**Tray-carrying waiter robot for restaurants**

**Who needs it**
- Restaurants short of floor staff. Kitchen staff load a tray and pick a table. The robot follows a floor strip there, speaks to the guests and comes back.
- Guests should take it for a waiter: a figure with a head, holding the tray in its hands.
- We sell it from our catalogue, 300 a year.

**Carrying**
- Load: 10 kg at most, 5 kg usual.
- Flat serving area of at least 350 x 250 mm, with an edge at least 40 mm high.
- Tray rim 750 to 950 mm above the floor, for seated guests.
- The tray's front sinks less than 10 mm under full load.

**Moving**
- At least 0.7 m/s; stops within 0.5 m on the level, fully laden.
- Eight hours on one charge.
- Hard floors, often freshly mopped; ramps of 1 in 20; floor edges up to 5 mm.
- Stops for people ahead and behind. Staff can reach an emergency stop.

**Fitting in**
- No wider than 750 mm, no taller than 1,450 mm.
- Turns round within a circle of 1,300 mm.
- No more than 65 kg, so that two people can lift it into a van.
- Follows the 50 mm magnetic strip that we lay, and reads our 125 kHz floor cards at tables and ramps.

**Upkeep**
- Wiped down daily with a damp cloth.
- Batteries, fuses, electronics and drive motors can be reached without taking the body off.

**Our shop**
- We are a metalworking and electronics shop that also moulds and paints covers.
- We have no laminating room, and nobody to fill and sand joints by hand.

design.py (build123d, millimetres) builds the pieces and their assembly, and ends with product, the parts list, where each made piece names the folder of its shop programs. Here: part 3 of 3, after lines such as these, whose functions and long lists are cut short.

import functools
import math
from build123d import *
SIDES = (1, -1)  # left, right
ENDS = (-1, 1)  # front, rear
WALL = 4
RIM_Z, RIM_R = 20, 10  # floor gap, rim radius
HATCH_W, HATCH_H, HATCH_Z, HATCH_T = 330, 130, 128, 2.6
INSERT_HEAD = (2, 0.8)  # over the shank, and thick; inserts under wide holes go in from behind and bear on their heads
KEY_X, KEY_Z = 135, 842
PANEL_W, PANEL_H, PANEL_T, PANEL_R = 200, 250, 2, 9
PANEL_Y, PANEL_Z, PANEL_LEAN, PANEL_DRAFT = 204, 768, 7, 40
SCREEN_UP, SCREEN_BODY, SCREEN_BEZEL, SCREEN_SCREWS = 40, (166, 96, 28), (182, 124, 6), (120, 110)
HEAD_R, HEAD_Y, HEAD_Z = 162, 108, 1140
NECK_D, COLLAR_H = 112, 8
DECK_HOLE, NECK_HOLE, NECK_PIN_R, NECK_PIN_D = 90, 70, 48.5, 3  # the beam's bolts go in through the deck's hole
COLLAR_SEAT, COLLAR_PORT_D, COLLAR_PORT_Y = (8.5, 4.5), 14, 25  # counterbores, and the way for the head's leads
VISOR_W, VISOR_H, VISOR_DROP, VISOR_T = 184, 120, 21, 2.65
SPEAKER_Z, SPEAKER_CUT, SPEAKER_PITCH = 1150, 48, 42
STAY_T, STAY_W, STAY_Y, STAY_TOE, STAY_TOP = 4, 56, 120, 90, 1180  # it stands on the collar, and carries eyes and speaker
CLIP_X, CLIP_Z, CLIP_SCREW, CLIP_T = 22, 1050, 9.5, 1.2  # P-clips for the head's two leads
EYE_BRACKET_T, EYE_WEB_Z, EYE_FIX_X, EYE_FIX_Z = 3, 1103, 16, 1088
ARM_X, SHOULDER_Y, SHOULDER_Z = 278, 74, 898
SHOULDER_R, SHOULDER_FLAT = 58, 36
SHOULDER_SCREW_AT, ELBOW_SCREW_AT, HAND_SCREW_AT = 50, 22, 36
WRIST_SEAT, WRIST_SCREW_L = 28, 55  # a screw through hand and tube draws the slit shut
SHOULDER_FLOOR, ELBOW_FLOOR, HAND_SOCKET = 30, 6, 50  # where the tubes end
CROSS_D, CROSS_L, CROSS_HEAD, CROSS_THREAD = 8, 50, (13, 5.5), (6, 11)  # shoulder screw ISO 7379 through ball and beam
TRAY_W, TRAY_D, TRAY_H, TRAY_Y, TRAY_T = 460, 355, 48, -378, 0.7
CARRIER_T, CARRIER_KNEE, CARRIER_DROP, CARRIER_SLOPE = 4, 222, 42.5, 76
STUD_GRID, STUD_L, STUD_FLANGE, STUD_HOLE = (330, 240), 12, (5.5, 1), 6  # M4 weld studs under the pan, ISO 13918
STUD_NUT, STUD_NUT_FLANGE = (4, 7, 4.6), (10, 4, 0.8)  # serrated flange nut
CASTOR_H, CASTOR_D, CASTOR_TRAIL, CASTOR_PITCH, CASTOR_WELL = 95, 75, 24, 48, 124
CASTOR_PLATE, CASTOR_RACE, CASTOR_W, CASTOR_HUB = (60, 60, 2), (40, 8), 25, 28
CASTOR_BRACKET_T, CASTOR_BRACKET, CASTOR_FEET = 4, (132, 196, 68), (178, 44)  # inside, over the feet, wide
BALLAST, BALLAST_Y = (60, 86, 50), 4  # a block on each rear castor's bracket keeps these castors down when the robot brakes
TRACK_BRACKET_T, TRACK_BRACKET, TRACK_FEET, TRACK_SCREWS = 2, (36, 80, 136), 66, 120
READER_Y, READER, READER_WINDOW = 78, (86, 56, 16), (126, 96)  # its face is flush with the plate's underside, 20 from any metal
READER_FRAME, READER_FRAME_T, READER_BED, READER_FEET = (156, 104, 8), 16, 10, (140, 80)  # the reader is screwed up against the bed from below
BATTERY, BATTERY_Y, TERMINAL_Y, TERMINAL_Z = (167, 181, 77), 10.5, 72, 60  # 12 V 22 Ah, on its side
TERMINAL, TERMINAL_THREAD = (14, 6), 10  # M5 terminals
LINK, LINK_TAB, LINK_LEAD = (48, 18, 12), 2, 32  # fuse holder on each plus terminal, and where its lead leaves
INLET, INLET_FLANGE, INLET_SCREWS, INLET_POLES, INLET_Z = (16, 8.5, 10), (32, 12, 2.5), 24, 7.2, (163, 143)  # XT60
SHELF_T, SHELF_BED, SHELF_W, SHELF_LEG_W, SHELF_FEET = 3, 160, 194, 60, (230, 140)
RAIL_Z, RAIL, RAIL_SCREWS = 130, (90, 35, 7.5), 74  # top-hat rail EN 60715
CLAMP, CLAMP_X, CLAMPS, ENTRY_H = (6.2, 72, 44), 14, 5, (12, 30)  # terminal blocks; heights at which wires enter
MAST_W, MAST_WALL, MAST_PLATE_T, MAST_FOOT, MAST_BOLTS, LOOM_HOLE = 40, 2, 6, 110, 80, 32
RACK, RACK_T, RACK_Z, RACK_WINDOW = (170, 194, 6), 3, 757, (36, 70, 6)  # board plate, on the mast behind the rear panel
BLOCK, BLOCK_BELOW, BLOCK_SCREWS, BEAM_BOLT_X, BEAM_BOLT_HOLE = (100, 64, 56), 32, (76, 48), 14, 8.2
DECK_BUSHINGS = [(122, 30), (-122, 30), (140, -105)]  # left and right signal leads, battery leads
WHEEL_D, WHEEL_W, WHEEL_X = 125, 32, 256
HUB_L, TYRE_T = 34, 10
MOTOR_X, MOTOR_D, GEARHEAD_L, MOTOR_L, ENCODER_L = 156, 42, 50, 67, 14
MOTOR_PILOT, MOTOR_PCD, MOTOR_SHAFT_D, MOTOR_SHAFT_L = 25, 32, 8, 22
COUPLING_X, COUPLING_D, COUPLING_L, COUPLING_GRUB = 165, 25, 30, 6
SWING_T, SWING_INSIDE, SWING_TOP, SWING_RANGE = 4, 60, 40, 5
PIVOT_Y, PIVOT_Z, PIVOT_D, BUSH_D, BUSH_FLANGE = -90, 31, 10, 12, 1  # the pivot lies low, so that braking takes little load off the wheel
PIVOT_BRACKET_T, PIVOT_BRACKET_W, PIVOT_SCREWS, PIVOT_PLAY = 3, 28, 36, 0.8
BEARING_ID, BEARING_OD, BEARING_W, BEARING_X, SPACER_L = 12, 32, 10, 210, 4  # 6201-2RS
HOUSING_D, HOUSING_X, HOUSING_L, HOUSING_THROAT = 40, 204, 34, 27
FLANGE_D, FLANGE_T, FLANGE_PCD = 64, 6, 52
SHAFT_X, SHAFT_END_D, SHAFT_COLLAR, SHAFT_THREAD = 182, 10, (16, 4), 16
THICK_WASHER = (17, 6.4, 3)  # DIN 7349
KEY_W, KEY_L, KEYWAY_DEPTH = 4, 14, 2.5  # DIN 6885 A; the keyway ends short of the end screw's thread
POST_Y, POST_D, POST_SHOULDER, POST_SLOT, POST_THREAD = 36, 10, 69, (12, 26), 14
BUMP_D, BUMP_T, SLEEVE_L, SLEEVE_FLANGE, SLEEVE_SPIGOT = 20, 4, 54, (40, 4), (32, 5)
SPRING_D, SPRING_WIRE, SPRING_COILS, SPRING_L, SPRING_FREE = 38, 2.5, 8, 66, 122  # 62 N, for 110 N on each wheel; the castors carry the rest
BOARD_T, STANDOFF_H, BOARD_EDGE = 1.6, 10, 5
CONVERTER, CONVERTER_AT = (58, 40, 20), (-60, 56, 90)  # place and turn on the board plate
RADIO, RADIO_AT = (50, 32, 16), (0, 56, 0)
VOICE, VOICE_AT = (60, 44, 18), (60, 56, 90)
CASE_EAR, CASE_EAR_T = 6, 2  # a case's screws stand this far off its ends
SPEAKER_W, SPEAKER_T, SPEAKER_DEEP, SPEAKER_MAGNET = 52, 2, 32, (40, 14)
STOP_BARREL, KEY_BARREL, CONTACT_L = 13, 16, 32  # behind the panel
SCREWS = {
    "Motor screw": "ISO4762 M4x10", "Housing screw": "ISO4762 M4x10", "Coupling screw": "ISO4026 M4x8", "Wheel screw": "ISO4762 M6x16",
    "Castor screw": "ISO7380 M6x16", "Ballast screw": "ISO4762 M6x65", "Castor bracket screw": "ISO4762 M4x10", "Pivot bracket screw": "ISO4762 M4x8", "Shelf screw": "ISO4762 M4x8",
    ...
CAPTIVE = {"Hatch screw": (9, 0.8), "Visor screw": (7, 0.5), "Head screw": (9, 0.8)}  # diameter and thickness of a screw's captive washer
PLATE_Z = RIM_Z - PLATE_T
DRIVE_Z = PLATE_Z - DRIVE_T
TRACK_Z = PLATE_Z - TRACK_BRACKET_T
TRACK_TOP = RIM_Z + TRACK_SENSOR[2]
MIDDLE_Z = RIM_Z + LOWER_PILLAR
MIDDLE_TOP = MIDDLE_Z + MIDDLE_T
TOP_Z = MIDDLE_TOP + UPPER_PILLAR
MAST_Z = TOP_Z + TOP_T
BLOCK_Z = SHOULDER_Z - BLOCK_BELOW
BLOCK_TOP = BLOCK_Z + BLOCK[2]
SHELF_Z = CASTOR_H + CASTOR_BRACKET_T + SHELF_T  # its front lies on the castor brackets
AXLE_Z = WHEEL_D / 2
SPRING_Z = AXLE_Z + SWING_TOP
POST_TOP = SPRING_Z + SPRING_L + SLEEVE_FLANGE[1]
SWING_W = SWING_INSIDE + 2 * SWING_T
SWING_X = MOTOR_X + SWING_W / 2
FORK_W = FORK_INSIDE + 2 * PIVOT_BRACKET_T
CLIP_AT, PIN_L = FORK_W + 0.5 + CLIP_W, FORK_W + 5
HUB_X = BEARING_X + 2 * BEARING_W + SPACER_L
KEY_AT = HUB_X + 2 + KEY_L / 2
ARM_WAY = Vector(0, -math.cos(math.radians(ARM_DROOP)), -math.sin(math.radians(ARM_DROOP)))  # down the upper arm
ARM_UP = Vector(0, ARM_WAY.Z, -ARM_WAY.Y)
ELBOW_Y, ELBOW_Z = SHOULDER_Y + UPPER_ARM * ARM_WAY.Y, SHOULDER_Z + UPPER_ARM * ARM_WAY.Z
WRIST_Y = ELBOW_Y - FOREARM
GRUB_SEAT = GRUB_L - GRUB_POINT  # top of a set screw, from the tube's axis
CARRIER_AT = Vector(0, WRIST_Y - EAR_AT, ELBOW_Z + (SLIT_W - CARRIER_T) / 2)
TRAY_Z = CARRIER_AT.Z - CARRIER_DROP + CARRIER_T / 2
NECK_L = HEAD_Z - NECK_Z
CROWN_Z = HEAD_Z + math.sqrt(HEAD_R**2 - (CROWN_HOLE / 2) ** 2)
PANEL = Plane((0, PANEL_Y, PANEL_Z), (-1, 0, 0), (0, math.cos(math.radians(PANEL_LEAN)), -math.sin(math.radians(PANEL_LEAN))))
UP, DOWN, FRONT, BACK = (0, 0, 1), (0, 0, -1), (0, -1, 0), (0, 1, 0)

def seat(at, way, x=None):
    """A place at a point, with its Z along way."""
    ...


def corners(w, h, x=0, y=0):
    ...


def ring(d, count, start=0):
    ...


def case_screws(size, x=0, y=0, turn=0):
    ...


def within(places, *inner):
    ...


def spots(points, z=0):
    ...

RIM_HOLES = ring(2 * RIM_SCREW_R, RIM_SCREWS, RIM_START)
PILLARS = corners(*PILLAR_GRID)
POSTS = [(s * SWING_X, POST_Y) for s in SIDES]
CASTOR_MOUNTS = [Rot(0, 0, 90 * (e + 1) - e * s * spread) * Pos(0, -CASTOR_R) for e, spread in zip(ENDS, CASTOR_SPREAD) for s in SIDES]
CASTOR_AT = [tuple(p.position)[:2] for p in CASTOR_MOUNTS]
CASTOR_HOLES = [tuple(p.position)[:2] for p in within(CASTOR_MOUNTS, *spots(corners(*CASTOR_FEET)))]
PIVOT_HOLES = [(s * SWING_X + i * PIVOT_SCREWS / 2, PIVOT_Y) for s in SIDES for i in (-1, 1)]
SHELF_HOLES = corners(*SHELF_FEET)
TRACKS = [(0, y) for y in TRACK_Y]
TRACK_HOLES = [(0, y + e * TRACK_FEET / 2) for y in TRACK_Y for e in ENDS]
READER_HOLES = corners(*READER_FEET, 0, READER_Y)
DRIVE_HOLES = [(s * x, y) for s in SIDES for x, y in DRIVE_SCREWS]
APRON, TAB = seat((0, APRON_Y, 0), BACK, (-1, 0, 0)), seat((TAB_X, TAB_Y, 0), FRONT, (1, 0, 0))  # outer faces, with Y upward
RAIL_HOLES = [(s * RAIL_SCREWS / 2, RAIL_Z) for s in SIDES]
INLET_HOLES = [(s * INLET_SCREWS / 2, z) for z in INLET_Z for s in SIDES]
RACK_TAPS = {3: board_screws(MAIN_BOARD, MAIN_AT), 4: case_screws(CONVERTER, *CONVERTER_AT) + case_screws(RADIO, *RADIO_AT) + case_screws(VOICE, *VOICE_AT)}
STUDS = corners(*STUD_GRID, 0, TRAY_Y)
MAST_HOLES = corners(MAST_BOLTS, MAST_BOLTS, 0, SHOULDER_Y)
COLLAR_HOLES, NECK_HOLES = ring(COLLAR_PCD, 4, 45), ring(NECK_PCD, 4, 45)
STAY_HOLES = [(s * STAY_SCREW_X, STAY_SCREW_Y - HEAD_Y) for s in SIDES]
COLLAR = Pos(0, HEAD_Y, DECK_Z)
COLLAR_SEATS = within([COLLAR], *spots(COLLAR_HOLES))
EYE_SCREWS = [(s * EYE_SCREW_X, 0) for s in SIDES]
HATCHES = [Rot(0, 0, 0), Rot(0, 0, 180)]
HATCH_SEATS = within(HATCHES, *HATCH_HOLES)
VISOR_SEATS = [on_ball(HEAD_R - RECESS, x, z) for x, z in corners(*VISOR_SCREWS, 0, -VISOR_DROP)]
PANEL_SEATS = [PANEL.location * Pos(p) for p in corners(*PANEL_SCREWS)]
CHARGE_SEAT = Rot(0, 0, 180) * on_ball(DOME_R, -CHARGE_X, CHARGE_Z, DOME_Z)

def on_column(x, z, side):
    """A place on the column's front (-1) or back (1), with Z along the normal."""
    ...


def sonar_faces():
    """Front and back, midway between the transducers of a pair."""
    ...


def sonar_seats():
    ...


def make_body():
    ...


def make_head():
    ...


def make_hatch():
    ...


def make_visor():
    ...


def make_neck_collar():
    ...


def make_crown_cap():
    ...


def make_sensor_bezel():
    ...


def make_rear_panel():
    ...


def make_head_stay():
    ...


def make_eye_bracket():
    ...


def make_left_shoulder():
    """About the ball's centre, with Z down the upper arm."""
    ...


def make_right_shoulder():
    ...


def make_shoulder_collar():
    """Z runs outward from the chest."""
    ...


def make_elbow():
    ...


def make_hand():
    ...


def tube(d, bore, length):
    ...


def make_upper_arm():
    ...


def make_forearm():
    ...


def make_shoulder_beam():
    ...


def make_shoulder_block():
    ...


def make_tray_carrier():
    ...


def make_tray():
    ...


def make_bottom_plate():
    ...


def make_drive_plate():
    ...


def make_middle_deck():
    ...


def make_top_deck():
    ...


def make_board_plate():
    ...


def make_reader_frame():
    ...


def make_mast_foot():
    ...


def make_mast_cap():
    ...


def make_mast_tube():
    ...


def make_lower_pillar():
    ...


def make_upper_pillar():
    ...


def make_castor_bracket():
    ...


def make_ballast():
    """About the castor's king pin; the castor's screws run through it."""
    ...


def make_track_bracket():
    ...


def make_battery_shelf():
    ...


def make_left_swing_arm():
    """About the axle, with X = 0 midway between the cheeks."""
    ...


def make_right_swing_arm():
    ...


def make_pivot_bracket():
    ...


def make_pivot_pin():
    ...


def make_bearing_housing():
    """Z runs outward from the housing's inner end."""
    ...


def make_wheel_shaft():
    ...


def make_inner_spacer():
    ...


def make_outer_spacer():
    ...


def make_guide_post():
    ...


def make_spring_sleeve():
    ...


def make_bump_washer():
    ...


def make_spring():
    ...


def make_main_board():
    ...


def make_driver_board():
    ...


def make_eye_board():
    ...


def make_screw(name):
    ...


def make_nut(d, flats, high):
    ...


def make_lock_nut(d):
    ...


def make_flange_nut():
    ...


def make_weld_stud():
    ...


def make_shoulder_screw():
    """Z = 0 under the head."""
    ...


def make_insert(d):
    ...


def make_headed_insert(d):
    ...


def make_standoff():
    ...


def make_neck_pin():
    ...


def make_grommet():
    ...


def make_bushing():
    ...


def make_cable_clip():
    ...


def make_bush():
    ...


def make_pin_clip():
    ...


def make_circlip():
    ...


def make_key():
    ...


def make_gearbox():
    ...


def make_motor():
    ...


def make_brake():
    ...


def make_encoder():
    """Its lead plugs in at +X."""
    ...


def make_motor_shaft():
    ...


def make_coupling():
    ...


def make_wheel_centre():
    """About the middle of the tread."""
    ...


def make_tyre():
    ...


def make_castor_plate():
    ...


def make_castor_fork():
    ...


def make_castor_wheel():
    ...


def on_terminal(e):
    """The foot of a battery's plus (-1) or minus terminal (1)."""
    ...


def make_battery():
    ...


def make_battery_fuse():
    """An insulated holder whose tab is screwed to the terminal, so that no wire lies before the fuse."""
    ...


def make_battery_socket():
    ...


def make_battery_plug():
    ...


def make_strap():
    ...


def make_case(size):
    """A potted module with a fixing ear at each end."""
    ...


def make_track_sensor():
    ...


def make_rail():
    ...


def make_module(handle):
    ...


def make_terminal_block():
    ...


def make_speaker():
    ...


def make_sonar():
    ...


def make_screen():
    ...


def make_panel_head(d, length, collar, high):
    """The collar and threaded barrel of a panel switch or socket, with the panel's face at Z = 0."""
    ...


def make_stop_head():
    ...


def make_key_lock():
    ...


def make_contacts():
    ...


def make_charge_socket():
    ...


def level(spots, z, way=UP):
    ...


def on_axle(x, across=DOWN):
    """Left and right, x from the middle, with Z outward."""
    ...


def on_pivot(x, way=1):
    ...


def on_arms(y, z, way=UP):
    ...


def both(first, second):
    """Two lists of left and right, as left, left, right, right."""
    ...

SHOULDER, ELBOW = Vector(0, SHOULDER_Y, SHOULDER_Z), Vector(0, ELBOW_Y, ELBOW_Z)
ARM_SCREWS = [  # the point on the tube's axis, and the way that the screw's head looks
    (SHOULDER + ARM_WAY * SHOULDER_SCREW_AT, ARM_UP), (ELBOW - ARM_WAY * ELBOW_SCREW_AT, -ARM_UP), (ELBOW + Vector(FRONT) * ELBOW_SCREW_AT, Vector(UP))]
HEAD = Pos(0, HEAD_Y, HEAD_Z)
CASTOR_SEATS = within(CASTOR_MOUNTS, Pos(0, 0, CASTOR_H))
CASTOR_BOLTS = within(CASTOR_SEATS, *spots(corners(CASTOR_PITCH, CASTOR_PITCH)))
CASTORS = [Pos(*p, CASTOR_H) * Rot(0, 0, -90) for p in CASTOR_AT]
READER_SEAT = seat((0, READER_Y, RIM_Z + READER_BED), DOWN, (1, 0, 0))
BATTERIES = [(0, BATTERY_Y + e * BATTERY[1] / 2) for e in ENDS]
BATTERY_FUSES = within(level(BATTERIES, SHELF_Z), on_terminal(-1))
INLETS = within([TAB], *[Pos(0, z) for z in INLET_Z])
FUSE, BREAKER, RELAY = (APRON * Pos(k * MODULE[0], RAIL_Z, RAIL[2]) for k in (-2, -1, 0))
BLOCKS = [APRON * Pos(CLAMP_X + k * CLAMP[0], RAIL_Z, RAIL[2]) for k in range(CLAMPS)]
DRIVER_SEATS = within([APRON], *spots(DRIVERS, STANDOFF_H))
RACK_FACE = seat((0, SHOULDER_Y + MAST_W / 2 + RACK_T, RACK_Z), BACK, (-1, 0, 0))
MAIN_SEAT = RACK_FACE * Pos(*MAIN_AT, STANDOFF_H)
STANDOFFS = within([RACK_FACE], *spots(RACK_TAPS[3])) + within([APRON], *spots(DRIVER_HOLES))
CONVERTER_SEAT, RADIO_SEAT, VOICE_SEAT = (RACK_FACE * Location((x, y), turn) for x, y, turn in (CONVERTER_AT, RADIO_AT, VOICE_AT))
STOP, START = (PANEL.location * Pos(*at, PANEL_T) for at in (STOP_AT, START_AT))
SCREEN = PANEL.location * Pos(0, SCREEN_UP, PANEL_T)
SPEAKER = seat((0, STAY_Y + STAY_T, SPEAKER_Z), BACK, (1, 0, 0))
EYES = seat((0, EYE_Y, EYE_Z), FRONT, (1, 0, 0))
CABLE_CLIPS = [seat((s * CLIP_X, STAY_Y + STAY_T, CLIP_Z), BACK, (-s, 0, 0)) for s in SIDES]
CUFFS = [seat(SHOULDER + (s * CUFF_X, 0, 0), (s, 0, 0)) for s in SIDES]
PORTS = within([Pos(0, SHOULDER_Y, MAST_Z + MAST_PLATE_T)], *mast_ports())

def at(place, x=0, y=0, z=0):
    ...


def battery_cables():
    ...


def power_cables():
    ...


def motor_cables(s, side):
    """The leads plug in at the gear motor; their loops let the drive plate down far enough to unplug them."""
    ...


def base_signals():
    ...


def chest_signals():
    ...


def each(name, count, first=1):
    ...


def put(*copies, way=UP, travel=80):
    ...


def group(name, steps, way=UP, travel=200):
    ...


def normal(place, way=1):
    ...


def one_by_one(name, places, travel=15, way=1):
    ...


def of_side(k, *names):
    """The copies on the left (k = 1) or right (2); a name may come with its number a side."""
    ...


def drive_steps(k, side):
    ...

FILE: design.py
def chassis_steps():
    steps = [put("Bottom plate-1")]
    for k, mount in enumerate(CASTOR_MOUNTS, 1):
        beside = [Plane(mount).y_dir * e * 40 for e in (-1, -1, 1, 1)]
        nuts = [put(nut, way=way.normalized(), travel=way.length) for nut, way in zip(of_side(k, ("Castor nut", 4)), beside)]
        screws = [put(*of_side(k, ("Castor screw", 4)))] if k < 3 else [put(f"Ballast-{k - 2}"), put(*of_side(k - 2, ("Ballast screw", 4)))]
        steps += group(f"castor {k}", [put(f"Castor bracket-{k}"), put(*of_side(k, "Castor plate", "Castor fork", "Castor wheel"), way=DOWN, travel=120),
                                       *nuts, *screws])
    steps += [put(*each("Castor bracket screw", 16)), put("Reader frame-1"), put(*each("Frame screw", 4))]
    behind = lambda *copies: put(*copies, way=BACK)
    deck = [put("Middle deck-1"), put(*each("Deck bushing", 3)), put(*each("Battery socket", 2), way=FRONT), put(*each("Socket screw", 4), way=FRONT),
            behind("Rail-1"), behind(*each("Deck screw", 2)), *map(behind, ("Fuse holder-1", "Breaker-1", "Relay-1", *each("Terminal block", CLAMPS))),
            behind(*each("Standoff", 8, 5)), behind(*each("Driver board", 2)), behind(*each("Board screw", 8, 5))]
    mast = [put("Mast foot-1"), put("Mast tube-1"), put("Mast cap-1"), behind("Board plate-1"), *one_by_one("Mast grommet", PORTS), put("Top deck-1", way=DOWN),
            put(*each("Mast bolt", 4)), put(*each("Mast nut", 4), way=DOWN), put("Shoulder block-1"), put(*each("Block bolt", 4)),
            behind(*each("Standoff", 4)), behind("Main board-1"), behind(*each("Board screw", 4)),
            behind("Converter-1", "Radio-1", "Voice module-1"), behind(*each("Module screw", 6))]
    return steps + [
        put("Battery shelf-1"), put(*each("Shelf screw", 4)), put(*each("Lower pillar", 4)), put(*each("Pillar screw", 4), way=DOWN),
        *group("middle deck", deck), put(*each("Upper pillar", 4)), *group("mast", mast), put(*each("Deck bolt", 4), travel=120)]


def underside_steps():
    """Drives, track sensors and card reader go in from below, and come out that way with the shell on."""
    drives = [put("Drive plate-1"), put(*each("Pivot bracket", 2)), put(*each("Pivot bracket screw", 4)), put(*each("Guide post", 2)),
              put(*each("Post foot screw", 2), way=DOWN), put("Bump washer-1", "Bump washer-3", travel=120)]
    for k, side in ((1, "Left"), (2, "Right")):
        drives += [*group(f"{side} drive", drive_steps(k, side)), put(f"Pivot pin-{k}", way=(SIDES[k - 1], 0, 0)), put(f"Pin clip-{k}", travel=20)]
    drives += [put("Bump washer-2", "Bump washer-4"), put(*each("Spring", 2), travel=100), put(*each("Spring sleeve", 2)), put(*each("Post washer", 2)), put(*each("Post screw", 2))]
    steps = [*group("drives", drives, DOWN), put(*each("Drive plate screw", len(DRIVE_HOLES)), way=DOWN)]
    for k in (1, 2):
        steps += group(f"track sensor {k}", [put(f"Track bracket-{k}"), put(f"Track sensor-{k}", way=DOWN), put(*of_side(k, ("Sensor screw", 2)))], DOWN, 80)
    return [*steps, put(*each("Plate screw", 4), way=DOWN), put("Card reader-1", way=DOWN), put(*each("Reader screw", 2), way=DOWN)]


def body_steps():
    """The shell goes on with its own leads hanging out of the rear openings; the key switch's contacts are wired to the mast, and clip on afterwards."""
    key = on_column(KEY_X, KEY_Z, 1)
    by_opening = [list(Vector(normal(key)) * -15), [45 - KEY_X, 20, PANEL_Z - KEY_Z], [0, 200, 0]]
    body = [put("Body-1"), put(*each("Rim insert", 6), way=DOWN), *one_by_one("Hatch insert", HATCH_SEATS, way=-1), put(*each("Panel insert", 4), way=normal(STOP)),
            *one_by_one("Collar insert", COLLAR_SEATS, way=-1), *one_by_one("Shoulder collar", CUFFS, 40), *one_by_one("Sensor bezel", sonar_seats()),
            *[{"put": [f"Ultrasonic sensor-{k}"], "path": [list(Vector(normal(face)) * -60), [0, 0, -500]]} for k, face in enumerate(sonar_faces(), 1)],
            put("Key switch-1", "Key lock-1", way=normal(key)), {"put": ["Key switch nut-1"], "path": by_opening},
            put("Charging socket-1", way=normal(CHARGE_SEAT)), put("Charging socket nut-1", way=normal(CHARGE_SEAT, -1), travel=30)]
    out, inward = normal(STOP), normal(STOP, -1)
    panel = [put("Rear panel-1"), put("Touch screen-1", way=out), put(*each("Screen screw", 4), way=inward), put("Stop button-1", "Stop head-1", way=out),
             put("Stop nut-1", way=inward), put("Stop contacts-1", way=inward), put("Start button-1", way=out), put("Start nut-1", way=inward)]
    return [*group("body", body, travel=950), put(*each("Rim screw", 6), way=DOWN), {"put": ["Key switch contacts-1"], "path": by_opening},
            put("Shoulder beam-1", way=(1, 0, 0), travel=640), put(*each("Beam bolt", 2), travel=120),
            *group("rear panel", panel, out, 100), put(*each("Panel screw", 4), way=out)]


def head_steps():
    """The head's four screws are driven from inside, through the visor's window."""
    eyes = [put("Eye bracket-1"), put(*each("Eye standoff", 2), way=FRONT)]
    out = list(Vector(FRONT) * 2 * HEAD_R)
    inserts = [{"put": [f"Visor insert-{k}"], "path": [list(Vector(normal(p)) * -15), [-p.position.X / 2, 0, -(p.position.Z + VISOR_DROP) / 2], out]} for k, p in enumerate(VISOR_SEATS, 1)]
    screws = [{"put": [f"Head screw-{k}"], "path": [[0, 0, NECK_L - VISOR_DROP], [x, 0, 0], out]} for k, (x, _) in enumerate(NECK_HOLES, 1)]
    return [*group("collar", [put("Neck collar-1"), put("Neck pin-1")], travel=80), put(*each("Collar screw", 4)),
            put("Head stay-1"), put(*each("Stay screw", 2)), put("Speaker-1", way=BACK), put(*each("Speaker screw", 4), way=BACK),
            put(*each("Cable clip", 2), way=BACK), put(*each("Cable clip screw", 2), way=BACK),
            *group("head", [put("Head-1"), *inserts, put("Crown cap-1")], travel=240), *screws,
            *group("eye bracket", eyes, FRONT), put(*each("Eye bracket screw", 2), way=FRONT, travel=200),
            put("Eye board-1", way=FRONT), put(*each("Eye board screw", 2), way=FRONT), put("Visor-1", way=FRONT), *one_by_one("Visor screw", VISOR_SEATS)]


def arm_steps():
    """The screws through the tubes clock each joint; they are drawn tight once the hands are on."""
    screw_in = lambda k: put(*each("Arm screw", 2, 2 * k + 1), way=tuple(ARM_SCREWS[k][1]))
    hands = [put("Tray carrier-1"), put("Hand-1", way=(1, 0, 0)), put("Hand-2", way=(-1, 0, 0)), put(*each("Hand screw", 2), way=DOWN)]
    return [put("Left shoulder-1", way=(1, 0, 0)), put("Right shoulder-1", way=(-1, 0, 0)), put(*each("Shoulder screw", 2), way=tuple(ARM_UP), travel=120),
            put(*each("Upper arm", 2), way=tuple(ARM_WAY)), screw_in(0), put(*each("Elbow", 2), way=tuple(ARM_WAY)), screw_in(1),
            put(*each("Forearm", 2), way=FRONT), screw_in(2), *group("hands", hands, FRONT, 100), put(*each("Wrist screw", 2)),
            *group("pan", [put("Pan-1"), put(*each("Pan stud", 4), way=DOWN)]), put(*each("Pan nut", 4), way=DOWN)]


def last_steps():
    """Each battery has its fuse, lead and plug bolted on at the bench."""
    fused = lambda k: [put(f"Battery-{k}"), put(f"Battery fuse-{k}", way=(1, 0, 0)), put(f"Terminal screw-{k}", way=(1, 0, 0))]
    return [*group("rear battery", fused(2), FRONT, 560), *group("front battery", fused(1), FRONT, 380), {"put": ["Battery strap-1"], "in_place": "tied"},
            put(*each("Battery plug", 2), way=FRONT, travel=150), put("Hatch-1", way=FRONT), put("Hatch-2", way=BACK), *one_by_one("Hatch screw", HATCH_SEATS)]

# ---------------------------------------------------------------- bill of materials

SILVER, BLACK, ZINC, ALUMINIUM, POLISHED = "silver paint", "black paint", "zinc steel", "aluminium", "polished stainless steel"
MADE = {
    "PA6": {"Body": SILVER, "Head": SILVER},
    "ABS": {"Hatch": SILVER, "Shoulder collar": SILVER, "Crown cap": "dark grey plastic", "Sensor bezel": "black plastic"},
    "acrylic": {"Visor": "#101114 plastic"},
    "acetal (POM)": {"Spring sleeve": "white plastic", "Reader frame": "black plastic"},
    "rubber": {"Bump washer": "black rubber"},
    "aluminium 6061-T6": {"Left shoulder": SILVER, "Right shoulder": SILVER, "Elbow": SILVER, "Hand": SILVER, "Neck collar": SILVER,
                          "Shoulder block": ALUMINIUM, "Bearing housing": ALUMINIUM, "Top deck": ALUMINIUM, "Bottom plate": BLACK, "Drive plate": BLACK},
    "aluminium 5052-H32": {"Middle deck": ALUMINIUM, "Battery shelf": ALUMINIUM, "Track bracket": ALUMINIUM, "Eye bracket": ALUMINIUM, "Rear panel": SILVER},
    "stainless steel 304": {"Upper arm": POLISHED, "Forearm": POLISHED, "Tray carrier": "stainless steel", "Ballast": "stainless steel"},
    "mild steel S235": {"Board plate": BLACK, "Mast foot": BLACK, "Mast tube": BLACK, "Mast cap": BLACK, "Shoulder beam": ZINC, "Head stay": ZINC,
                        "Castor bracket": ZINC, "Pivot bracket": ZINC, "Left swing arm": ZINC, "Right swing arm": ZINC},
    "free-cutting steel 11SMnPb30": {"Lower pillar": ZINC, "Upper pillar": ZINC, "Guide post": ZINC, "Pivot pin": ZINC,
                                     "Inner spacer": "blackened steel", "Outer spacer": "blackened steel"},
    "steel C45": {"Wheel shaft": "blackened steel"},
    "spring steel": {"Spring": ZINC},
    "FR4": {"Main board": "green plastic", "Driver board": "green plastic", "Eye board": "black plastic"}}
STANDARD = {
    **{name: size for name, size in SCREWS.items() if name not in CAPTIVE}, "Mast nut": "ISO7040 M8", "Castor nut": "ISO7040 M6",
    "Rim insert": "INSERT M4x4", "Panel insert": "INSERT M4x4",
    "Inner ring": "BEARING 6201", "Outer ring": "BEARING 6201", "Pin clip": "DIN6799 8"}


def thread(male, d, pitch, start, end, points=((0, 0),)):
    return [{"male": male, "d": d, "pitch": pitch, "from": [*p, start], "to": [*p, end]} for p in points]


def unit(name, **parts):
    """The parts of one bought unit: material, finish, grams and more words for each."""
    return {part.replace("_", " "): {"bought": name, "material": material, "finish": finish, "grams": grams, **dict(*more)}
            for part, (material, finish, grams, *more) in parts.items()}


def bought_units():
    tapped = lambda *threads: {"threads": sum(threads, [])}
    standoff = ("brass", "brass", 2.2, tapped(thread(True, 3, 0.5, 0, -6), thread(False, 3, 0.5, STANDOFF_H, STANDOFF_H - 6)))
    insert = lambda d, pitch, grams: ("brass", "brass", grams, tapped(thread(False, d, pitch, 0, -WALL - INSERT_HEAD[1])))
    captive = lambda name, d, pitch, length, grams: ("stainless steel 304", "stainless steel", grams, tapped(thread(True, d, pitch, 0, CAPTIVE[name][1] - length)))
    washer = ("mild steel", ZINC, 4.6)
    grubs = [{"male": False, "d": 4, "pitch": 0.7, "from": [COUPLING_D / 2, 0, z], "to": [SHAFT_END_D / 2, 0, z]} for z in (COUPLING_GRUB, COUPLING_L - COUPLING_GRUB)]
    plus = {"male": False, "d": 5, "pitch": 0.8, "from": list(at(on_terminal(-1), z=TERMINAL[1])), "to": list(at(on_terminal(-1), z=TERMINAL[1] - TERMINAL_THREAD))}
    return {
        **unit("planetary gear motor 42 mm, 24 V, 43:1, 130 rpm, 2.25 N m at 2.8 A, with spring-applied brake 0.04 N m, 12 V 2.5 W, and encoder",
               Motor=("steel", "grey zinc steel", 337), Brake=("steel", "blackened steel", 85), Encoder=("PA6", "black plastic", 15), Motor_shaft=("steel C45", "steel", 12),
               Gearbox=("steel", "steel", 350, tapped(thread(False, 4, 0.7, 0, -8, ring(MOTOR_PCD, 4, 45))))),
        **unit("Oldham coupling 25 x 30, bores 8 and 10, 4 N m rated and 8 at peak, 1 mm of offset", Coupling=("aluminium", ALUMINIUM, 30, tapped(grubs))),
        **unit("drive wheel 125 x 32, polyurethane on aluminium, bore 12 with keyway", Wheel_centre=("aluminium", ALUMINIUM, 305), Tyre=("polyurethane rubber", "orange rubber", 135)),
        **unit("swivel castor, top plate 60 x 60, 75 x 25 polyurethane, 60 kg", Castor_plate=("zinc steel", ZINC, 86), Castor_fork=("zinc steel", ZINC, 135),
               Castor_wheel=("polyurethane rubber", "grey rubber", 87)),
        **unit("flanged plain bush 10 x 12 x 7, flange 18, plastic", Bush=("filled pa6", "dark grey plastic", 0.6)),
        **unit("bore circlip DIN 472 32 x 1.2, groove 33.7 x 1.3", Circlip=("spring steel", "blackened steel", 2.3, {"flexible": True})),
        **unit("parallel key DIN6885 A 4 x 4 x 14, steel C45", Key=("steel C45", "steel", 1.7)),
        **unit("grooved pin ISO 8740 3 x 16", Neck_pin=("steel", "steel", 0.9)),
        **unit("shoulder screw 8 x 50, M6, ISO 7379, 12.9",
               Shoulder_screw=("alloy steel 12.9", "blackened steel", 27, tapped(thread(True, CROSS_THREAD[0], 1, -CROSS_L - 2.6, -CROSS_L - CROSS_THREAD[1])))),
        **unit("weld stud M4 x 12, ISO 13918 PT, stainless A2", Pan_stud=("stainless steel 304", "stainless steel", 1, tapped(thread(True, 4, 0.7, 2, STUD_L)))),
        **unit("serrated flange nut M4, stainless A2", Pan_nut=("stainless steel 304", "stainless steel", 1.5, tapped(thread(False, 4, 0.7, 0, STUD_NUT[2])))),
        **unit("button head socket screw M3 x 8 with captive washer 9 x 0.8, stainless A2", Hatch_screw=captive("Hatch screw", 3, 0.5, 8, 1)),
        **unit("button head socket screw M3 x 8 with captive washer 7 x 0.5, stainless A2", Visor_screw=captive("Visor screw", 3, 0.5, 8, 0.7)),
        **unit("button head socket screw M4 x 12 with captive washer 9 x 0.8, stainless A2", Head_screw=captive("Head screw", 4, 0.7, 12, 1.9)),
        **unit("headed heat-set insert M3, knurled brass, 4 long under the head", Hatch_insert=insert(3, 0.5, 0.3), Visor_insert=insert(3, 0.5, 0.3)),
        **unit("headed heat-set insert M4, knurled brass, 4 long under the head", Collar_insert=insert(4, 0.7, 0.4)),
        **unit("nylon P-clip 3 mm, 10 wide, M4, black", Cable_clip=("pa6", "black plastic", 0.5, {"flexible": True})),
        **unit("thick washer DIN 7349 M6, 17 x 3, zinc steel", Wheel_washer=washer, Post_washer=washer),
        **unit("male-female hexagon standoff M3 x 10 + 6, 5.5 across flats, brass", Standoff=standoff, Eye_standoff=standoff),
        **unit("nylon snap bushing for a 20 mm hole, bore 17, 4 mm panel", Deck_bushing=("pa6", "black plastic", 1.2, {"flexible": True})),
        **unit("rubber grommet for a 20 mm hole, 20 x 15, 2 mm panel", Mast_grommet=("rubber", "black rubber", 2, {"flexible": True})),
        **unit("stainless catering pan 460 x 355 x 48", Pan=("stainless steel 304", POLISHED, 1200)),
        **unit("sealed lead-acid battery 12 V 22 Ah", Battery=("ABS", "black plastic", 6200, tapped([plus]))),
        **unit("insulated fuse holder for an M5 battery terminal, with blade fuse 20 A 32 V, breaks 1000 A", Battery_fuse=("PA6", "red plastic", 18)),
        **unit("XT60 connector pair, panel socket and keyed plug with shrouded contacts, 30 A", Battery_socket=("PA6", "yellow plastic", 7), Battery_plug=("PA6", "yellow plastic", 5)),
        **unit("webbing strap 25 mm with cam buckle", Battery_strap=("webbing", "blue fabric", 60, {"flexible": True})),
        **unit("top-hat rail 35 x 7.5, EN 60715", Rail=("zinc steel", ZINC, 32)),
        **unit("rail fuse holder with 10 x 38 fuse, 15 A", Fuse_holder=("PA6", "white plastic", 60)),
        **unit("rail power relay, coil 12 V, change-over contact 20 A 24 V DC", Relay=("PA6", "grey plastic", 110)),
        **unit("miniature circuit breaker 10 A DC, 1 pole", Breaker=("PA6", "white plastic", 115)),
        **unit("rail terminal block 4 mm2, four screw clamps, 32 A", Terminal_block=("PA6", "grey plastic", 16)),
        **unit("DC-DC converter 24 V to 12 V, 5 A, potted", Converter=("aluminium", ALUMINIUM, 90)),
        **unit("magnetic track sensor 160 mm, 12 V, IP64", Track_sensor=("ABS", "black plastic", 180, tapped(thread(False, 4, 0.7, 0, -8, [(s * TRACK_SCREWS / 2, 0) for s in SIDES])))),
        **unit("RFID card reader 125 kHz, 12 V, Wiegand", Card_reader=("ABS", "dark grey plastic", 85)),
        **unit("radio modem 2.4 GHz, 5 V, serial", Radio=("ABS", "blue plastic", 30)),
        **unit("voice playback module with 5 W amplifier, 12 V", Voice_module=("ABS", "black plastic", 50)),
        **unit("square loudspeaker 52 mm, 8 ohm, 5 W", Speaker=("zinc steel", "black paint", 106)),
        **unit("ultrasonic range sensor, two 16 mm transducers, 5 V", Ultrasonic_sensor=("aluminium", "black plastic", 9)),
        **unit("7 inch serial touch screen, 12 V 4 W", Touch_screen=("ABS", "black plastic", 420, tapped(thread(False, 3, 0.5, 0, 5, corners(*SCREEN_SCREWS))))),
        **unit("latching emergency stop switch for a 22 mm hole, red mushroom, 1 NC, 10 A", Stop_button=("PA6", "yellow plastic", 14, tapped(thread(True, 22, 1.5, 0, -STOP_BARREL))),
               Stop_head=("PA6", "red plastic", 14), Stop_nut=("PA6", "grey plastic", 4, tapped(thread(False, 22, 1.5, 0, 5))), Stop_contacts=("PA6", "grey plastic", 17)),
        **unit("key switch for a 22 mm hole, off and on, 1 NO, 10 A", Key_switch=("PA6", "black plastic", 12, tapped(thread(True, 22, 1.5, 0, -KEY_BARREL))),
               Key_lock=("zinc", "chrome", 24), Key_switch_nut=("PA6", "grey plastic", 3, tapped(thread(False, 22, 1.5, 0, 5))), Key_switch_contacts=("PA6", "grey plastic", 20)),
        **unit("panel push button 22 mm, momentary, 5 A, lit 12 V", Start_button=("stainless steel 304", "stainless steel", 34, tapped(thread(True, 22, 1, 0, -16))),
               Start_nut=("brass", "nickel", 5, tapped(thread(False, 22, 1, 0, 3)))),
        **unit("charging socket, 3 recessed female contacts, M16 panel mount, 7 A", Charging_socket=("zinc", "nickel", 12, tapped(thread(True, 16, 1, 0, -14))),
               Charging_socket_nut=("brass", "nickel", 2, tapped(thread(False, 16, 1, 0, 3))))}


if __name__ == "__main__":
    screw = make_screw
    key_seat = on_column(KEY_X, KEY_Z, 1)
    bearings = both(on_axle(BEARING_X), on_axle(HUB_X - BEARING_W))
    grubs = [seat((d / 2 - 1 + 8, 0, z), (1, 0, 0)) for d, z in ((MOTOR_SHAFT_D, COUPLING_GRUB), (SHAFT_END_D, COUPLING_L - COUPLING_GRUB))]
    bumps = [Pos(*p, z) for p in POSTS for z in (PLATE_Z + POST_SHOULDER, POST_TOP - SLEEVE_L - BUMP_T)]
    upper_arm, shoulders = SHOULDER + ARM_WAY * SHOULDER_FLOOR, on_arms(SHOULDER_Y, SHOULDER_Z, ARM_WAY)

    def copies(places, piece):
        return [place * piece for place in places]

    assembly = Compound(children=[
        Pos(0, 0, PLATE_Z) * make_bottom_plate(),  # Bottom plate-1
        *copies(within(CASTOR_MOUNTS, Pos(0, 0, RIM_Z)), make_castor_bracket()),  # Castor bracket
        *copies(level(CASTOR_HOLES, RIM_Z + CASTOR_BRACKET_T), screw("Castor bracket screw")),  # Castor bracket screw
        *copies(CASTOR_SEATS, make_castor_plate()),  # Castor plate
        *copies(CASTORS, make_castor_fork()),  # Castor fork
        *copies(CASTORS, make_castor_wheel()),  # Castor wheel
        *copies(within(CASTOR_BOLTS[:8], Pos(0, 0, CASTOR_BRACKET_T)), screw("Castor screw")),  # Castor screw
        *copies(within(CASTOR_SEATS[2:], Pos(0, 0, CASTOR_BRACKET_T)), make_ballast()),  # Ballast
        *copies(within(CASTOR_BOLTS[8:], Pos(0, 0, CASTOR_BRACKET_T + BALLAST[2])), screw("Ballast screw")),  # Ballast screw
        *copies(within(CASTOR_BOLTS, seat((0, 0, -CASTOR_PLATE[2]), DOWN)), make_lock_nut(6)),  # Castor nut
        *copies(within(level(TRACKS, TRACK_Z), Rot(0, 0, 90)), make_track_bracket()),  # Track bracket
        *copies(level(TRACKS, TRACK_TOP), make_track_sensor()),  # Track sensor
        *copies(within(level(TRACKS, TRACK_TOP), *spots(ring(TRACK_SCREWS, 2), TRACK_BRACKET_T)), screw("Sensor screw")),  # Sensor screw
        *copies(level(TRACK_HOLES, TRACK_Z, DOWN), screw("Plate screw")),  # Plate screw
        Pos(0, READER_Y, RIM_Z) * make_reader_frame(),  # Reader frame-1
        *copies(level(READER_HOLES, RIM_Z + READER_FRAME_T), screw("Frame screw")),  # Frame screw
        READER_SEAT * make_case(READER),  # Card reader-1
        *copies(level(case_screws(READER, 0, READER_Y), READER_SEAT.position.Z - CASE_EAR_T, DOWN), screw("Reader screw")),  # Reader screw

        Pos(0, 0, DRIVE_Z) * make_drive_plate(),  # Drive plate-1
        *copies(level(DRIVE_HOLES, DRIVE_Z, DOWN), screw("Drive plate screw")),  # Drive plate screw
        *copies(level([(s * SWING_X, PIVOT_Y) for s in SIDES], PLATE_Z), make_pivot_bracket()),  # Pivot bracket
        *copies(level(PIVOT_HOLES, PLATE_Z + PIVOT_BRACKET_T), screw("Pivot bracket screw")),  # Pivot bracket screw
        *copies(on_pivot(FORK_W / 2), make_pivot_pin()),  # Pivot pin
        *copies(within(on_pivot(FORK_W / 2 - CLIP_AT), Rot(0, 0, 180)), make_pin_clip()),  # Pin clip
        *copies(level(POSTS, PLATE_Z), make_guide_post()),  # Guide post
        *copies(level(POSTS, DRIVE_Z, DOWN), screw("Post foot screw")),  # Post foot screw
        *copies(bumps, make_bump_washer()),  # Bump washer
        *copies(level(POSTS, SPRING_Z), make_spring()),  # Spring
        *copies(level(POSTS, POST_TOP), make_spring_sleeve()),  # Spring sleeve
        *copies(level(POSTS, POST_TOP), tube(*THICK_WASHER)),  # Post washer
        *copies(level(POSTS, POST_TOP + THICK_WASHER[2]), screw("Post screw")),  # Post screw

        Pos(SWING_X, 0, AXLE_Z) * make_left_swing_arm(),  # Left swing arm-1
        Pos(-SWING_X, 0, AXLE_Z) * make_right_swing_arm(),  # Right swing arm-1
        *copies(both(on_pivot(-SWING_W / 2, -1), on_pivot(SWING_W / 2)), make_bush()),  # Bush
        *copies(on_axle(MOTOR_X, BACK), make_gearbox()),  # Gearbox
        *copies(on_axle(MOTOR_X, BACK), make_motor()),  # Motor
        *copies(on_axle(MOTOR_X, BACK), make_brake()),  # Brake
        *copies(on_axle(MOTOR_X, BACK), make_encoder()),  # Encoder
        *copies(on_axle(MOTOR_X), make_motor_shaft()),  # Motor shaft
        *copies(within(on_axle(MOTOR_X + SWING_T), *spots(ring(MOTOR_PCD, 4, 45))), screw("Motor screw")),  # Motor screw
        *copies(on_axle(COUPLING_X), make_coupling()),  # Coupling
        *copies(within(on_axle(COUPLING_X), *grubs), screw("Coupling screw")),  # Coupling screw
        *copies(on_axle(HOUSING_X), make_bearing_housing()),  # Bearing housing
        *copies(within(on_axle(MOTOR_X + SWING_W + FLANGE_T), *spots(ring(FLANGE_PCD, 4, 45))), screw("Housing screw")),  # Housing screw
        *copies(on_axle(0), make_wheel_shaft()),  # Wheel shaft
        *copies(bearings, tube(18.4, BEARING_ID, BEARING_W)),  # Inner ring
        *copies(bearings, tube(BEARING_OD, 19, BEARING_W)),  # Outer ring
        *copies(on_axle(BEARING_X + BEARING_W), make_inner_spacer()),  # Inner spacer
        *copies(on_axle(BEARING_X + BEARING_W), make_outer_spacer()),  # Outer spacer
        *copies(on_axle(HUB_X), make_circlip()),  # Circlip
        *copies(within(on_axle(KEY_AT), seat((BEARING_ID / 2 - KEYWAY_DEPTH, 0, 0), (1, 0, 0), UP)), make_key()),  # Key
        *copies(on_axle(WHEEL_X), make_wheel_centre()),  # Wheel centre
        *copies(on_axle(WHEEL_X), make_tyre()),  # Tyre
        *copies(on_axle(HUB_X + HUB_L), tube(*THICK_WASHER)),  # Wheel washer
        *copies(on_axle(HUB_X + HUB_L + THICK_WASHER[2]), screw("Wheel screw")),  # Wheel screw

        Pos(0, 0, RIM_Z) * make_battery_shelf(),  # Battery shelf-1
        *copies(level(SHELF_HOLES, RIM_Z + SHELF_T), screw("Shelf screw")),  # Shelf screw
        *copies(level(BATTERIES, SHELF_Z), make_battery()),  # Battery
        *copies(BATTERY_FUSES, make_battery_fuse()),  # Battery fuse
        *copies(within(BATTERY_FUSES, Pos(0, 0, TERMINAL[1] + LINK_TAB)), screw("Terminal screw")),  # Terminal screw
        Pos(0, BATTERY_Y, SHELF_Z + (BATTERY[2] - SHELF_T) / 2) * make_strap(),  # Battery strap-1
        *copies(level(PILLARS, RIM_Z), make_lower_pillar()),  # Lower pillar
        *copies(level(PILLARS, PLATE_Z, DOWN), screw("Pillar screw")),  # Pillar screw
        Pos(0, 0, MIDDLE_Z) * make_middle_deck(),  # Middle deck-1
        *copies(level(DECK_BUSHINGS, MIDDLE_TOP), make_bushing()),  # Deck bushing
        *copies(INLETS, make_battery_socket()),  # Battery socket
        *copies(within([TAB], *spots(INLET_HOLES, INLET_FLANGE[2])), screw("Socket screw")),  # Socket screw
        *copies(within(INLETS, Pos(0, 0, INLET_FLANGE[2])), make_battery_plug()),  # Battery plug
        APRON * Pos(0, RAIL_Z) * make_rail(),  # Rail-1
        *copies(within([APRON], *spots(RAIL_HOLES, 1)), screw("Deck screw")),  # Deck screw
        FUSE * make_module((14, 30, 3)),  # Fuse holder-1
        BREAKER * make_module((10, 8, 9)),  # Breaker-1
        RELAY * make_module((6, 6, 1)),  # Relay-1
        *copies(BLOCKS, make_terminal_block()),  # Terminal block
        *copies(STANDOFFS, make_standoff()),  # Standoff
        MAIN_SEAT * make_main_board(),  # Main board-1
        *copies(DRIVER_SEATS, make_driver_board()),  # Driver board
        *copies(within(STANDOFFS, Pos(0, 0, STANDOFF_H + BOARD_T)), screw("Board screw")),  # Board screw
        *copies(level(PILLARS, MIDDLE_TOP), make_upper_pillar()),  # Upper pillar
        Pos(0, 0, TOP_Z) * make_top_deck(),  # Top deck-1
        *copies(level(PILLARS, MAST_Z), screw("Deck bolt")),  # Deck bolt
        RACK_FACE * Pos(0, 0, -RACK_T) * make_board_plate(),  # Board plate-1
        CONVERTER_SEAT * make_case(CONVERTER),  # Converter-1
        RADIO_SEAT * make_case(RADIO),  # Radio-1
        VOICE_SEAT * make_case(VOICE),  # Voice module-1
        *copies(within([RACK_FACE], *spots(RACK_TAPS[4], CASE_EAR_T)), screw("Module screw")),  # Module screw
        Pos(0, SHOULDER_Y, MAST_Z) * make_mast_foot(),  # Mast foot-1
        Pos(0, SHOULDER_Y, MAST_Z + MAST_PLATE_T) * make_mast_tube(),  # Mast tube-1
        Pos(0, SHOULDER_Y, BLOCK_Z - MAST_PLATE_T) * make_mast_cap(),  # Mast cap-1
        *copies(PORTS, make_grommet()),  # Mast grommet
        *copies(level(MAST_HOLES, MAST_Z + MAST_PLATE_T), screw("Mast bolt")),  # Mast bolt
        *copies(level(MAST_HOLES, TOP_Z, DOWN), make_lock_nut(8)),  # Mast nut
        Pos(SHOULDER) * make_shoulder_block(),  # Shoulder block-1
        *copies(level(corners(*BLOCK_SCREWS, 0, SHOULDER_Y), BLOCK_TOP), screw("Block bolt")),  # Block bolt
        Pos(SHOULDER) * make_shoulder_beam(),  # Shoulder beam-1
        *copies(level([(s * BEAM_BOLT_X, SHOULDER_Y) for s in SIDES], BLOCK_TOP), screw("Beam bolt")),  # Beam bolt

        Pos(0, 0, 0) * make_body(),  # Body-1
        *copies(level(RIM_HOLES, RIM_Z, DOWN), make_insert(4)),  # Rim insert
        *copies(level(RIM_HOLES, PLATE_Z, DOWN), screw("Rim screw")),  # Rim screw
        *copies(HATCHES, make_hatch()),  # Hatch
        *copies(HATCH_SEATS, make_headed_insert(3)),  # Hatch insert
        *copies(within(HATCH_SEATS, Pos(0, 0, HATCH_T)), screw("Hatch screw")),  # Hatch screw
        *copies(sonar_seats(), make_sensor_bezel()),  # Sensor bezel
        *copies(sonar_faces(), make_sonar()),  # Ultrasonic sensor
        key_seat * make_panel_head(22, KEY_BARREL, 30, 9),  # Key switch-1
        key_seat * make_key_lock(),  # Key lock-1
        key_seat * Pos(0, 0, -WALL - 5.4) * make_nut(22, 25, 5),  # Key switch nut-1
        key_seat * Pos(0, 0, -KEY_BARREL) * make_contacts(),  # Key switch contacts-1
        CHARGE_SEAT * make_charge_socket(),  # Charging socket-1
        CHARGE_SEAT * Pos(0, 0, -WALL - 3.15) * make_nut(16, 18, 3),  # Charging socket nut-1
        PANEL.location * make_rear_panel(),  # Rear panel-1
        *copies(PANEL_SEATS, make_insert(4)),  # Panel insert
        *copies(within(PANEL_SEATS, Pos(0, 0, PANEL_T)), screw("Panel screw")),  # Panel screw
        SCREEN * make_screen(),  # Touch screen-1
        *copies(within([SCREEN], *level(corners(*SCREEN_SCREWS), -PANEL_T, DOWN)), screw("Screen screw")),  # Screen screw
        STOP * make_panel_head(22, STOP_BARREL, 29.5, 11),  # Stop button-1
        STOP * make_stop_head(),  # Stop head-1
        STOP * Pos(0, 0, -PANEL_T - 5) * make_nut(22, 25, 5),  # Stop nut-1
        STOP * Pos(0, 0, -STOP_BARREL) * make_contacts(),  # Stop contacts-1
        START * make_panel_head(22, 30, 25, 2.2),  # Start button-1
        START * Pos(0, 0, -PANEL_T - 3) * make_nut(22, 25, 3),  # Start nut-1

        Pos(0, 0, 0) * make_head_stay(),  # Head stay-1
        *copies(within([COLLAR], *spots(STAY_HOLES, COLLAR_H + WALL + STAY_T)), screw("Stay screw")),  # Stay screw
        *copies(CABLE_CLIPS, make_cable_clip()),  # Cable clip
        *copies(within(CABLE_CLIPS, Pos(CLIP_SCREW, 0, 2 * CLIP_T)), screw("Cable clip screw")),  # Cable clip screw
        SPEAKER * make_speaker(),  # Speaker-1
        *copies(within([SPEAKER], *spots(corners(SPEAKER_PITCH, SPEAKER_PITCH), SPEAKER_T)), screw("Speaker screw")),  # Speaker screw
        COLLAR * make_neck_collar(),  # Neck collar-1
        *copies(COLLAR_SEATS, make_headed_insert(4)),  # Collar insert
        *copies(within(COLLAR_SEATS, Pos(0, 0, COLLAR_H - COLLAR_SEAT[1])), screw("Collar screw")),  # Collar screw
        COLLAR * Pos(0, NECK_PIN_R, -WALL) * make_neck_pin(),  # Neck pin-1
        HEAD * make_head(),  # Head-1
        *copies(within([COLLAR], *spots(NECK_HOLES, COLLAR_H + WALL)), screw("Head screw")),  # Head screw
        Pos(0, HEAD_Y, CROWN_Z) * make_crown_cap(),  # Crown cap-1
        Pos(0, 0, 0) * make_eye_bracket(),  # Eye bracket-1
        *copies(level([(s * EYE_FIX_X, STAY_Y - EYE_BRACKET_T) for s in SIDES], EYE_FIX_Z, FRONT), screw("Eye bracket screw")),  # Eye bracket screw
        *copies(within([EYES], *spots(EYE_SCREWS, -STANDOFF_H)), make_standoff()),  # Eye standoff
        EYES * make_eye_board(),  # Eye board-1
        *copies(within([EYES], *spots(EYE_SCREWS, BOARD_T)), screw("Eye board screw")),  # Eye board screw
        HEAD * make_visor(),  # Visor-1
        *copies(within([HEAD], *VISOR_SEATS), make_headed_insert(3)),  # Visor insert
        *copies(within(within([HEAD], *VISOR_SEATS), Pos(0, 0, VISOR_T)), screw("Visor screw")),  # Visor screw

        shoulders[0] * make_left_shoulder(),  # Left shoulder-1
        shoulders[1] * make_right_shoulder(),  # Right shoulder-1
        *copies(CUFFS, make_shoulder_collar()),  # Shoulder collar
        *copies(within(shoulders, seat((0, CROSS_L / 2, 0), BACK)), make_shoulder_screw()),  # Shoulder screw
        *copies(on_arms(upper_arm.Y, upper_arm.Z, ARM_WAY), make_upper_arm()),  # Upper arm
        *copies(on_arms(ELBOW_Y, ELBOW_Z), make_elbow()),  # Elbow
        *copies(on_arms(ELBOW_Y - ELBOW_FLOOR, ELBOW_Z, FRONT), make_forearm()),  # Forearm
        *copies(on_arms(WRIST_Y, ELBOW_Z, FRONT), make_hand()),  # Hand
        *copies([q * Pos(0, 0, GRUB_SEAT) for p, way in ARM_SCREWS for q in on_arms(p.Y, p.Z, way)], screw("Arm screw")),  # Arm screw
        *copies(on_arms(WRIST_Y - HAND_SCREW_AT, ELBOW_Z + WRIST_SEAT), screw("Wrist screw")),  # Wrist screw
        *copies(on_arms(CARRIER_AT.Y, CARRIER_AT.Z - CARRIER_T / 2, DOWN), screw("Hand screw")),  # Hand screw
        Pos(CARRIER_AT) * make_tray_carrier(),  # Tray carrier-1
        Pos(0, TRAY_Y, TRAY_Z) * make_tray(),  # Pan-1
        *copies(level(STUDS, TRAY_Z, DOWN), make_weld_stud()),  # Pan stud
        *copies(level(STUDS, TRAY_Z - CARRIER_T, DOWN), make_flange_nut()),  # Pan nut
    ])

    LEFT_RIGHT = ((1, "left"), (2, "right"))
    CORNERS = list(enumerate(("front left", "front right", "rear left", "rear right"), 1))
    product = {
        "name": "Strip-following waiter robot",
        "yearly": 300,
        "pieces": {
            **{name: {"folder": name.lower().replace(" ", "_"), "material": material, "finish": finish} for material, pieces in MADE.items() for name, finish in pieces.items()},
            **{name: {"bought": size} for name, size in STANDARD.items()},
            "Panel screw": {"bought": STANDARD["Panel screw"], "finish": "stainless steel"},
            **bought_units()},
        "bodies": {
            "frame": ["Bottom plate-1"],
            **{f"{side} swing arm": [f"{side.title()} swing arm-1", *of_side(
                k, ("Bush", 2), "Gearbox", "Motor", "Brake", "Encoder", ("Motor screw", 4), "Bearing housing", ("Housing screw", 4), ("Outer ring", 2), "Outer spacer", "Circlip")]
               for k, side in LEFT_RIGHT},
            **{f"{side} wheel": of_side(
                k, "Wheel shaft", "Motor shaft", "Coupling", ("Coupling screw", 2), ("Inner ring", 2), "Inner spacer", "Key", "Wheel centre", "Tyre", "Wheel washer", "Wheel screw")
               for k, side in LEFT_RIGHT},
            **{f"{corner} castor {part}": [f"Castor {part}-{k}"] for k, corner in CORNERS for part in ("fork", "wheel")}},

        # Set screws and the shoulder, post, wheel, motor and housing screws are set with medium thread-locker, which is not listed
        "joins": [
            ["Mast tube-1", "Mast foot-1", "weld"], ["Mast cap-1", "Mast tube-1", "weld"], ["Board plate-1", "Mast tube-1", "weld"],
            *[["Pan-1", copy, "weld"] for copy in each("Pan stud", 4)],
            ["Neck pin-1", "Neck collar-1", "press"], ["Shoulder beam-1", "Shoulder block-1", "clamp"],
            *[[copy, f"{side.title()} swing arm-1", "press"] for k, side in LEFT_RIGHT for copy in of_side(k, ("Bush", 2))],
            *[[copy, f"{host}-{k}", kind] for k in (1, 2) for name, host, kind in (
                (("Inner ring", 2), "Wheel shaft", "press"), ("Circlip", "Bearing housing", "snap"), ("Pin clip", "Pivot pin", "snap"),
                (("Bump washer", 2), "Guide post", "press"), (("Sensor bezel", 2), "Ultrasonic sensor", "glue")) for copy in of_side(k, name)],
            *[[copy, host, kind] for name, count, host, kind in (
                ("Rim insert", 6, "Body-1", "press"), ("Hatch insert", 8, "Body-1", "press"), ("Panel insert", 4, "Body-1", "press"),
                ("Collar insert", 4, "Body-1", "press"), ("Visor insert", 4, "Head-1", "press"), ("Crown cap", 1, "Head-1", "glue"),
                ("Sensor bezel", 4, "Body-1", "glue"), ("Shoulder collar", 2, "Body-1", "glue"),
                ("Deck bushing", 3, "Middle deck-1", "snap"), ("Mast grommet", 3, "Mast tube-1", "snap"), ("Terminal block", CLAMPS, "Rail-1", "snap"),
                ("Fuse holder", 1, "Rail-1", "snap"), ("Relay", 1, "Rail-1", "snap"), ("Breaker", 1, "Rail-1", "snap")) for copy in each(name, count)],
            *[["Battery strap-1", copy, "tie"] for copy in ("Battery shelf-1", "Battery-1", "Battery-2")]],
        "joints": [
            *[joint for s, side in zip(SIDES, ("left", "right")) for joint in (
                {"name": f"{side} suspension", "type": "hinge", "on": "frame", "moves": f"{side} swing arm",
                 "at": [s * SWING_X, PIVOT_Y, PIVOT_Z], "axis": [1, 0, 0], "range": [-SWING_RANGE, SWING_RANGE]},
                {"name": f"{side} wheel", "type": "hinge", "on": f"{side} swing arm", "moves": f"{side} wheel", "at": [s * WHEEL_X, 0, AXLE_Z], "axis": [1, 0, 0]})],
            *[joint for (_, corner), (x, y) in zip(CORNERS, CASTOR_AT) for joint in (
                {"name": f"{corner} swivel", "type": "hinge", "on": "frame", "moves": f"{corner} castor fork", "at": [x, y, CASTOR_H], "axis": [0, 0, 1]},
                {"name": f"{corner} castor", "type": "hinge", "on": f"{corner} castor fork", "moves": f"{corner} castor wheel",
                 "at": [x, y + CASTOR_TRAIL, CASTOR_D / 2], "axis": [1, 0, 0]})]],
        # The stops are the rubber washers on each guide post; the lower one is met only over a dip or when the robot is lifted.
        "stops": [{"joint": f"{side} suspension", "at": e * SWING_RANGE, "between": [f"{side.title()} swing arm-1", washer]}
                  for k, side in LEFT_RIGHT for e, washer in zip(ENDS, of_side(k, ("Bump washer", 2)))],
        "springs": [{"copy": f"Spring-{k}", "from": [f"{side} swing arm", [*POSTS[k - 1], SPRING_Z]], "to": ["frame", [*POSTS[k - 1], SPRING_Z + SPRING_L]]} for k, side in LEFT_RIGHT],
        # Both wheels pull 72 N at the rating, against 21 N for rolling, 22 N for speeding up at 0.3 m/s2 and 35 N on a ramp of 1 in 20.
        # Backing or braking, a wheel loses 0.34 of its pull from its 110 N, so the tyres pass 60 N on a mopped floor (friction 0.3), 77 N at 0.4 and 109 N at 0.6.
        "drives": [{"joint": f"{side} wheel", "by": of_side(k, "Gearbox", "Motor shaft"), "rated": 2.25, "peak": 4.4, "speed": 780, "brake": True} for k, side in LEFT_RIGHT],
        "rolls": {"along": list(FRONT), "wheels": [*[[f"{side} wheel", f"Tyre-{k}"] for k, side in LEFT_RIGHT], *[[f"{corner} castor", f"Castor wheel-{k}"] for k, corner in CORNERS]]},
        "tools": [{"on": "Pan-1", "at": [0, TRAY_Y, TRAY_Z + TRAY_T], "payload_kg": 10}],
        "carries": [{"on": ["Pan-1"], "newtons": 100}],
        # Rails; none is tied to the chassis
        #   24 V battery, 22 Ah: two batteries, each with a 20 A fuse on its plus terminal and a plug of its own, linked in series behind the sockets;
        #     15 A fuse, 10 A breaker, terminal block 2. 0 V on the bridged blocks 3 and 4. The charger feeds it at 3 A.
        #   24 V switched, 1 A: from block 2 through the key switch to the converter.
        #   24 V drive, 5.6 A rated and 11 A for seconds: the relay's common, block 1, both driver boards. Its make contact comes from block 2, and closes without load:
        #     each board's soft start waits 40 ms, and then charges its capacitors at 0.8 A.
        #   12 V, 1.5 A drawn: 5 A converter, 2 A fuse on the main board; from there screen, eyes, track sensors, card reader, voice module, start lamp, relay coil and brakes.
        #   5 V, 0.5 A: regulator on the main board, for controller, encoders, radio and ultrasonic sensors.
        # Loads and inputs
        #   Motors, 0.8 A when cruising, 2.8 A rated and 5.5 A peak: one driver board each, by the black 2 x 0.75 lead. Its bridge of 40 milliohms loses 0.3 W
        #     at the rating and 1.2 W at the peak, to which it limits the current. It reports the current: over 2 A for a second counts as an obstacle and stops the robot,
        #     before a tyre slips at 2.3 A on a mopped floor. A floor card marks each ramp, and raises that limit to 3 A.
        #     In braking, the controller limits both motors together to the brakes' 55 N at the tyres, so that the rear castors stay down.
        #   Encoders and drivers' inputs: the main board's sockets of those names, by grey leads.
        #   Brakes, 0.2 A each: the main board's sockets of that name, by violet leads. Their coils lie beside the relay's, so they close whenever it drops.
        #   Stop button: its closed contact lies in series with the coils of relay and brakes, by the red and brown cores. It cuts the drive rail,
        #     closes the brakes, and pulls both drivers' enable line low through a diode, whatever the controller or the relay's contact does.
        #   Drive rail: the orange lead from block 1 to socket "relay". The controller won't start while that rail is live with the relay off.
        #   Battery voltage: the third core of the converter's lead to socket "supply"; the controller stops the robot at 22 V.
        #   Charging socket: three leads of 100 to the blocks above it; its third pin, by the white lead over block 5 to socket "charger", bars driving while the charger is plugged in.
        #   Track sensors, reader, radio, voice, both sonars, screen, start and eyes: one lead each to the main board. Speaker: blue lead from the voice module.
        #   The start button sends the robot out, and home again once the dish is taken; it also returns after a set wait.
        # The leads of rear panel, key switch, sonars and head, all high in the column, are 200 longer than drawn, so that they reach out through the openings
        # The card reader's lead is 150 longer than drawn, so that the reader can be let down and unplugged
        "cables": [*battery_cables(), *power_cables(), *motor_cables(1, "left"), *motor_cables(-1, "right"), *base_signals(), *chest_signals()],
        # In service, batteries with their fuses and plugs are reached through the front hatch; fuse, breaker, relay, terminals and drivers through the rear hatch;
        # main board, converter, radio, voice module, screen and switches behind the rear panel; eyes and the head's screws behind the visor;
        # and from below, with the shell on, the track sensors, the card reader and the drive plate with motors, brakes, swing arms, springs and wheels.
        "order": [*chassis_steps(), *underside_steps(), *body_steps(), *head_steps(), *arm_steps(), *last_steps()],
        "show": [
            {"light": True, "seconds": 0.5},
            {"move": {"roll": 700}, "seconds": 2.2},
            {"move": {"left suspension": 3.5, "right suspension": 3.5}, "seconds": 0.4},
            {"move": {"left suspension": 0, "right suspension": 0}, "seconds": 0.4},
            {"move": {f"{corner} swivel": 180 for _, corner in CORNERS}, "seconds": 0.6},
            {"move": {"roll": 0}, "seconds": 2.2}],
        "spec": {"grams": 62000, "size": [2 * (ARM_X + SHOULDER_R), None, 1300], "volts": 24, "watts": 50, "run_hours": 8},
    }
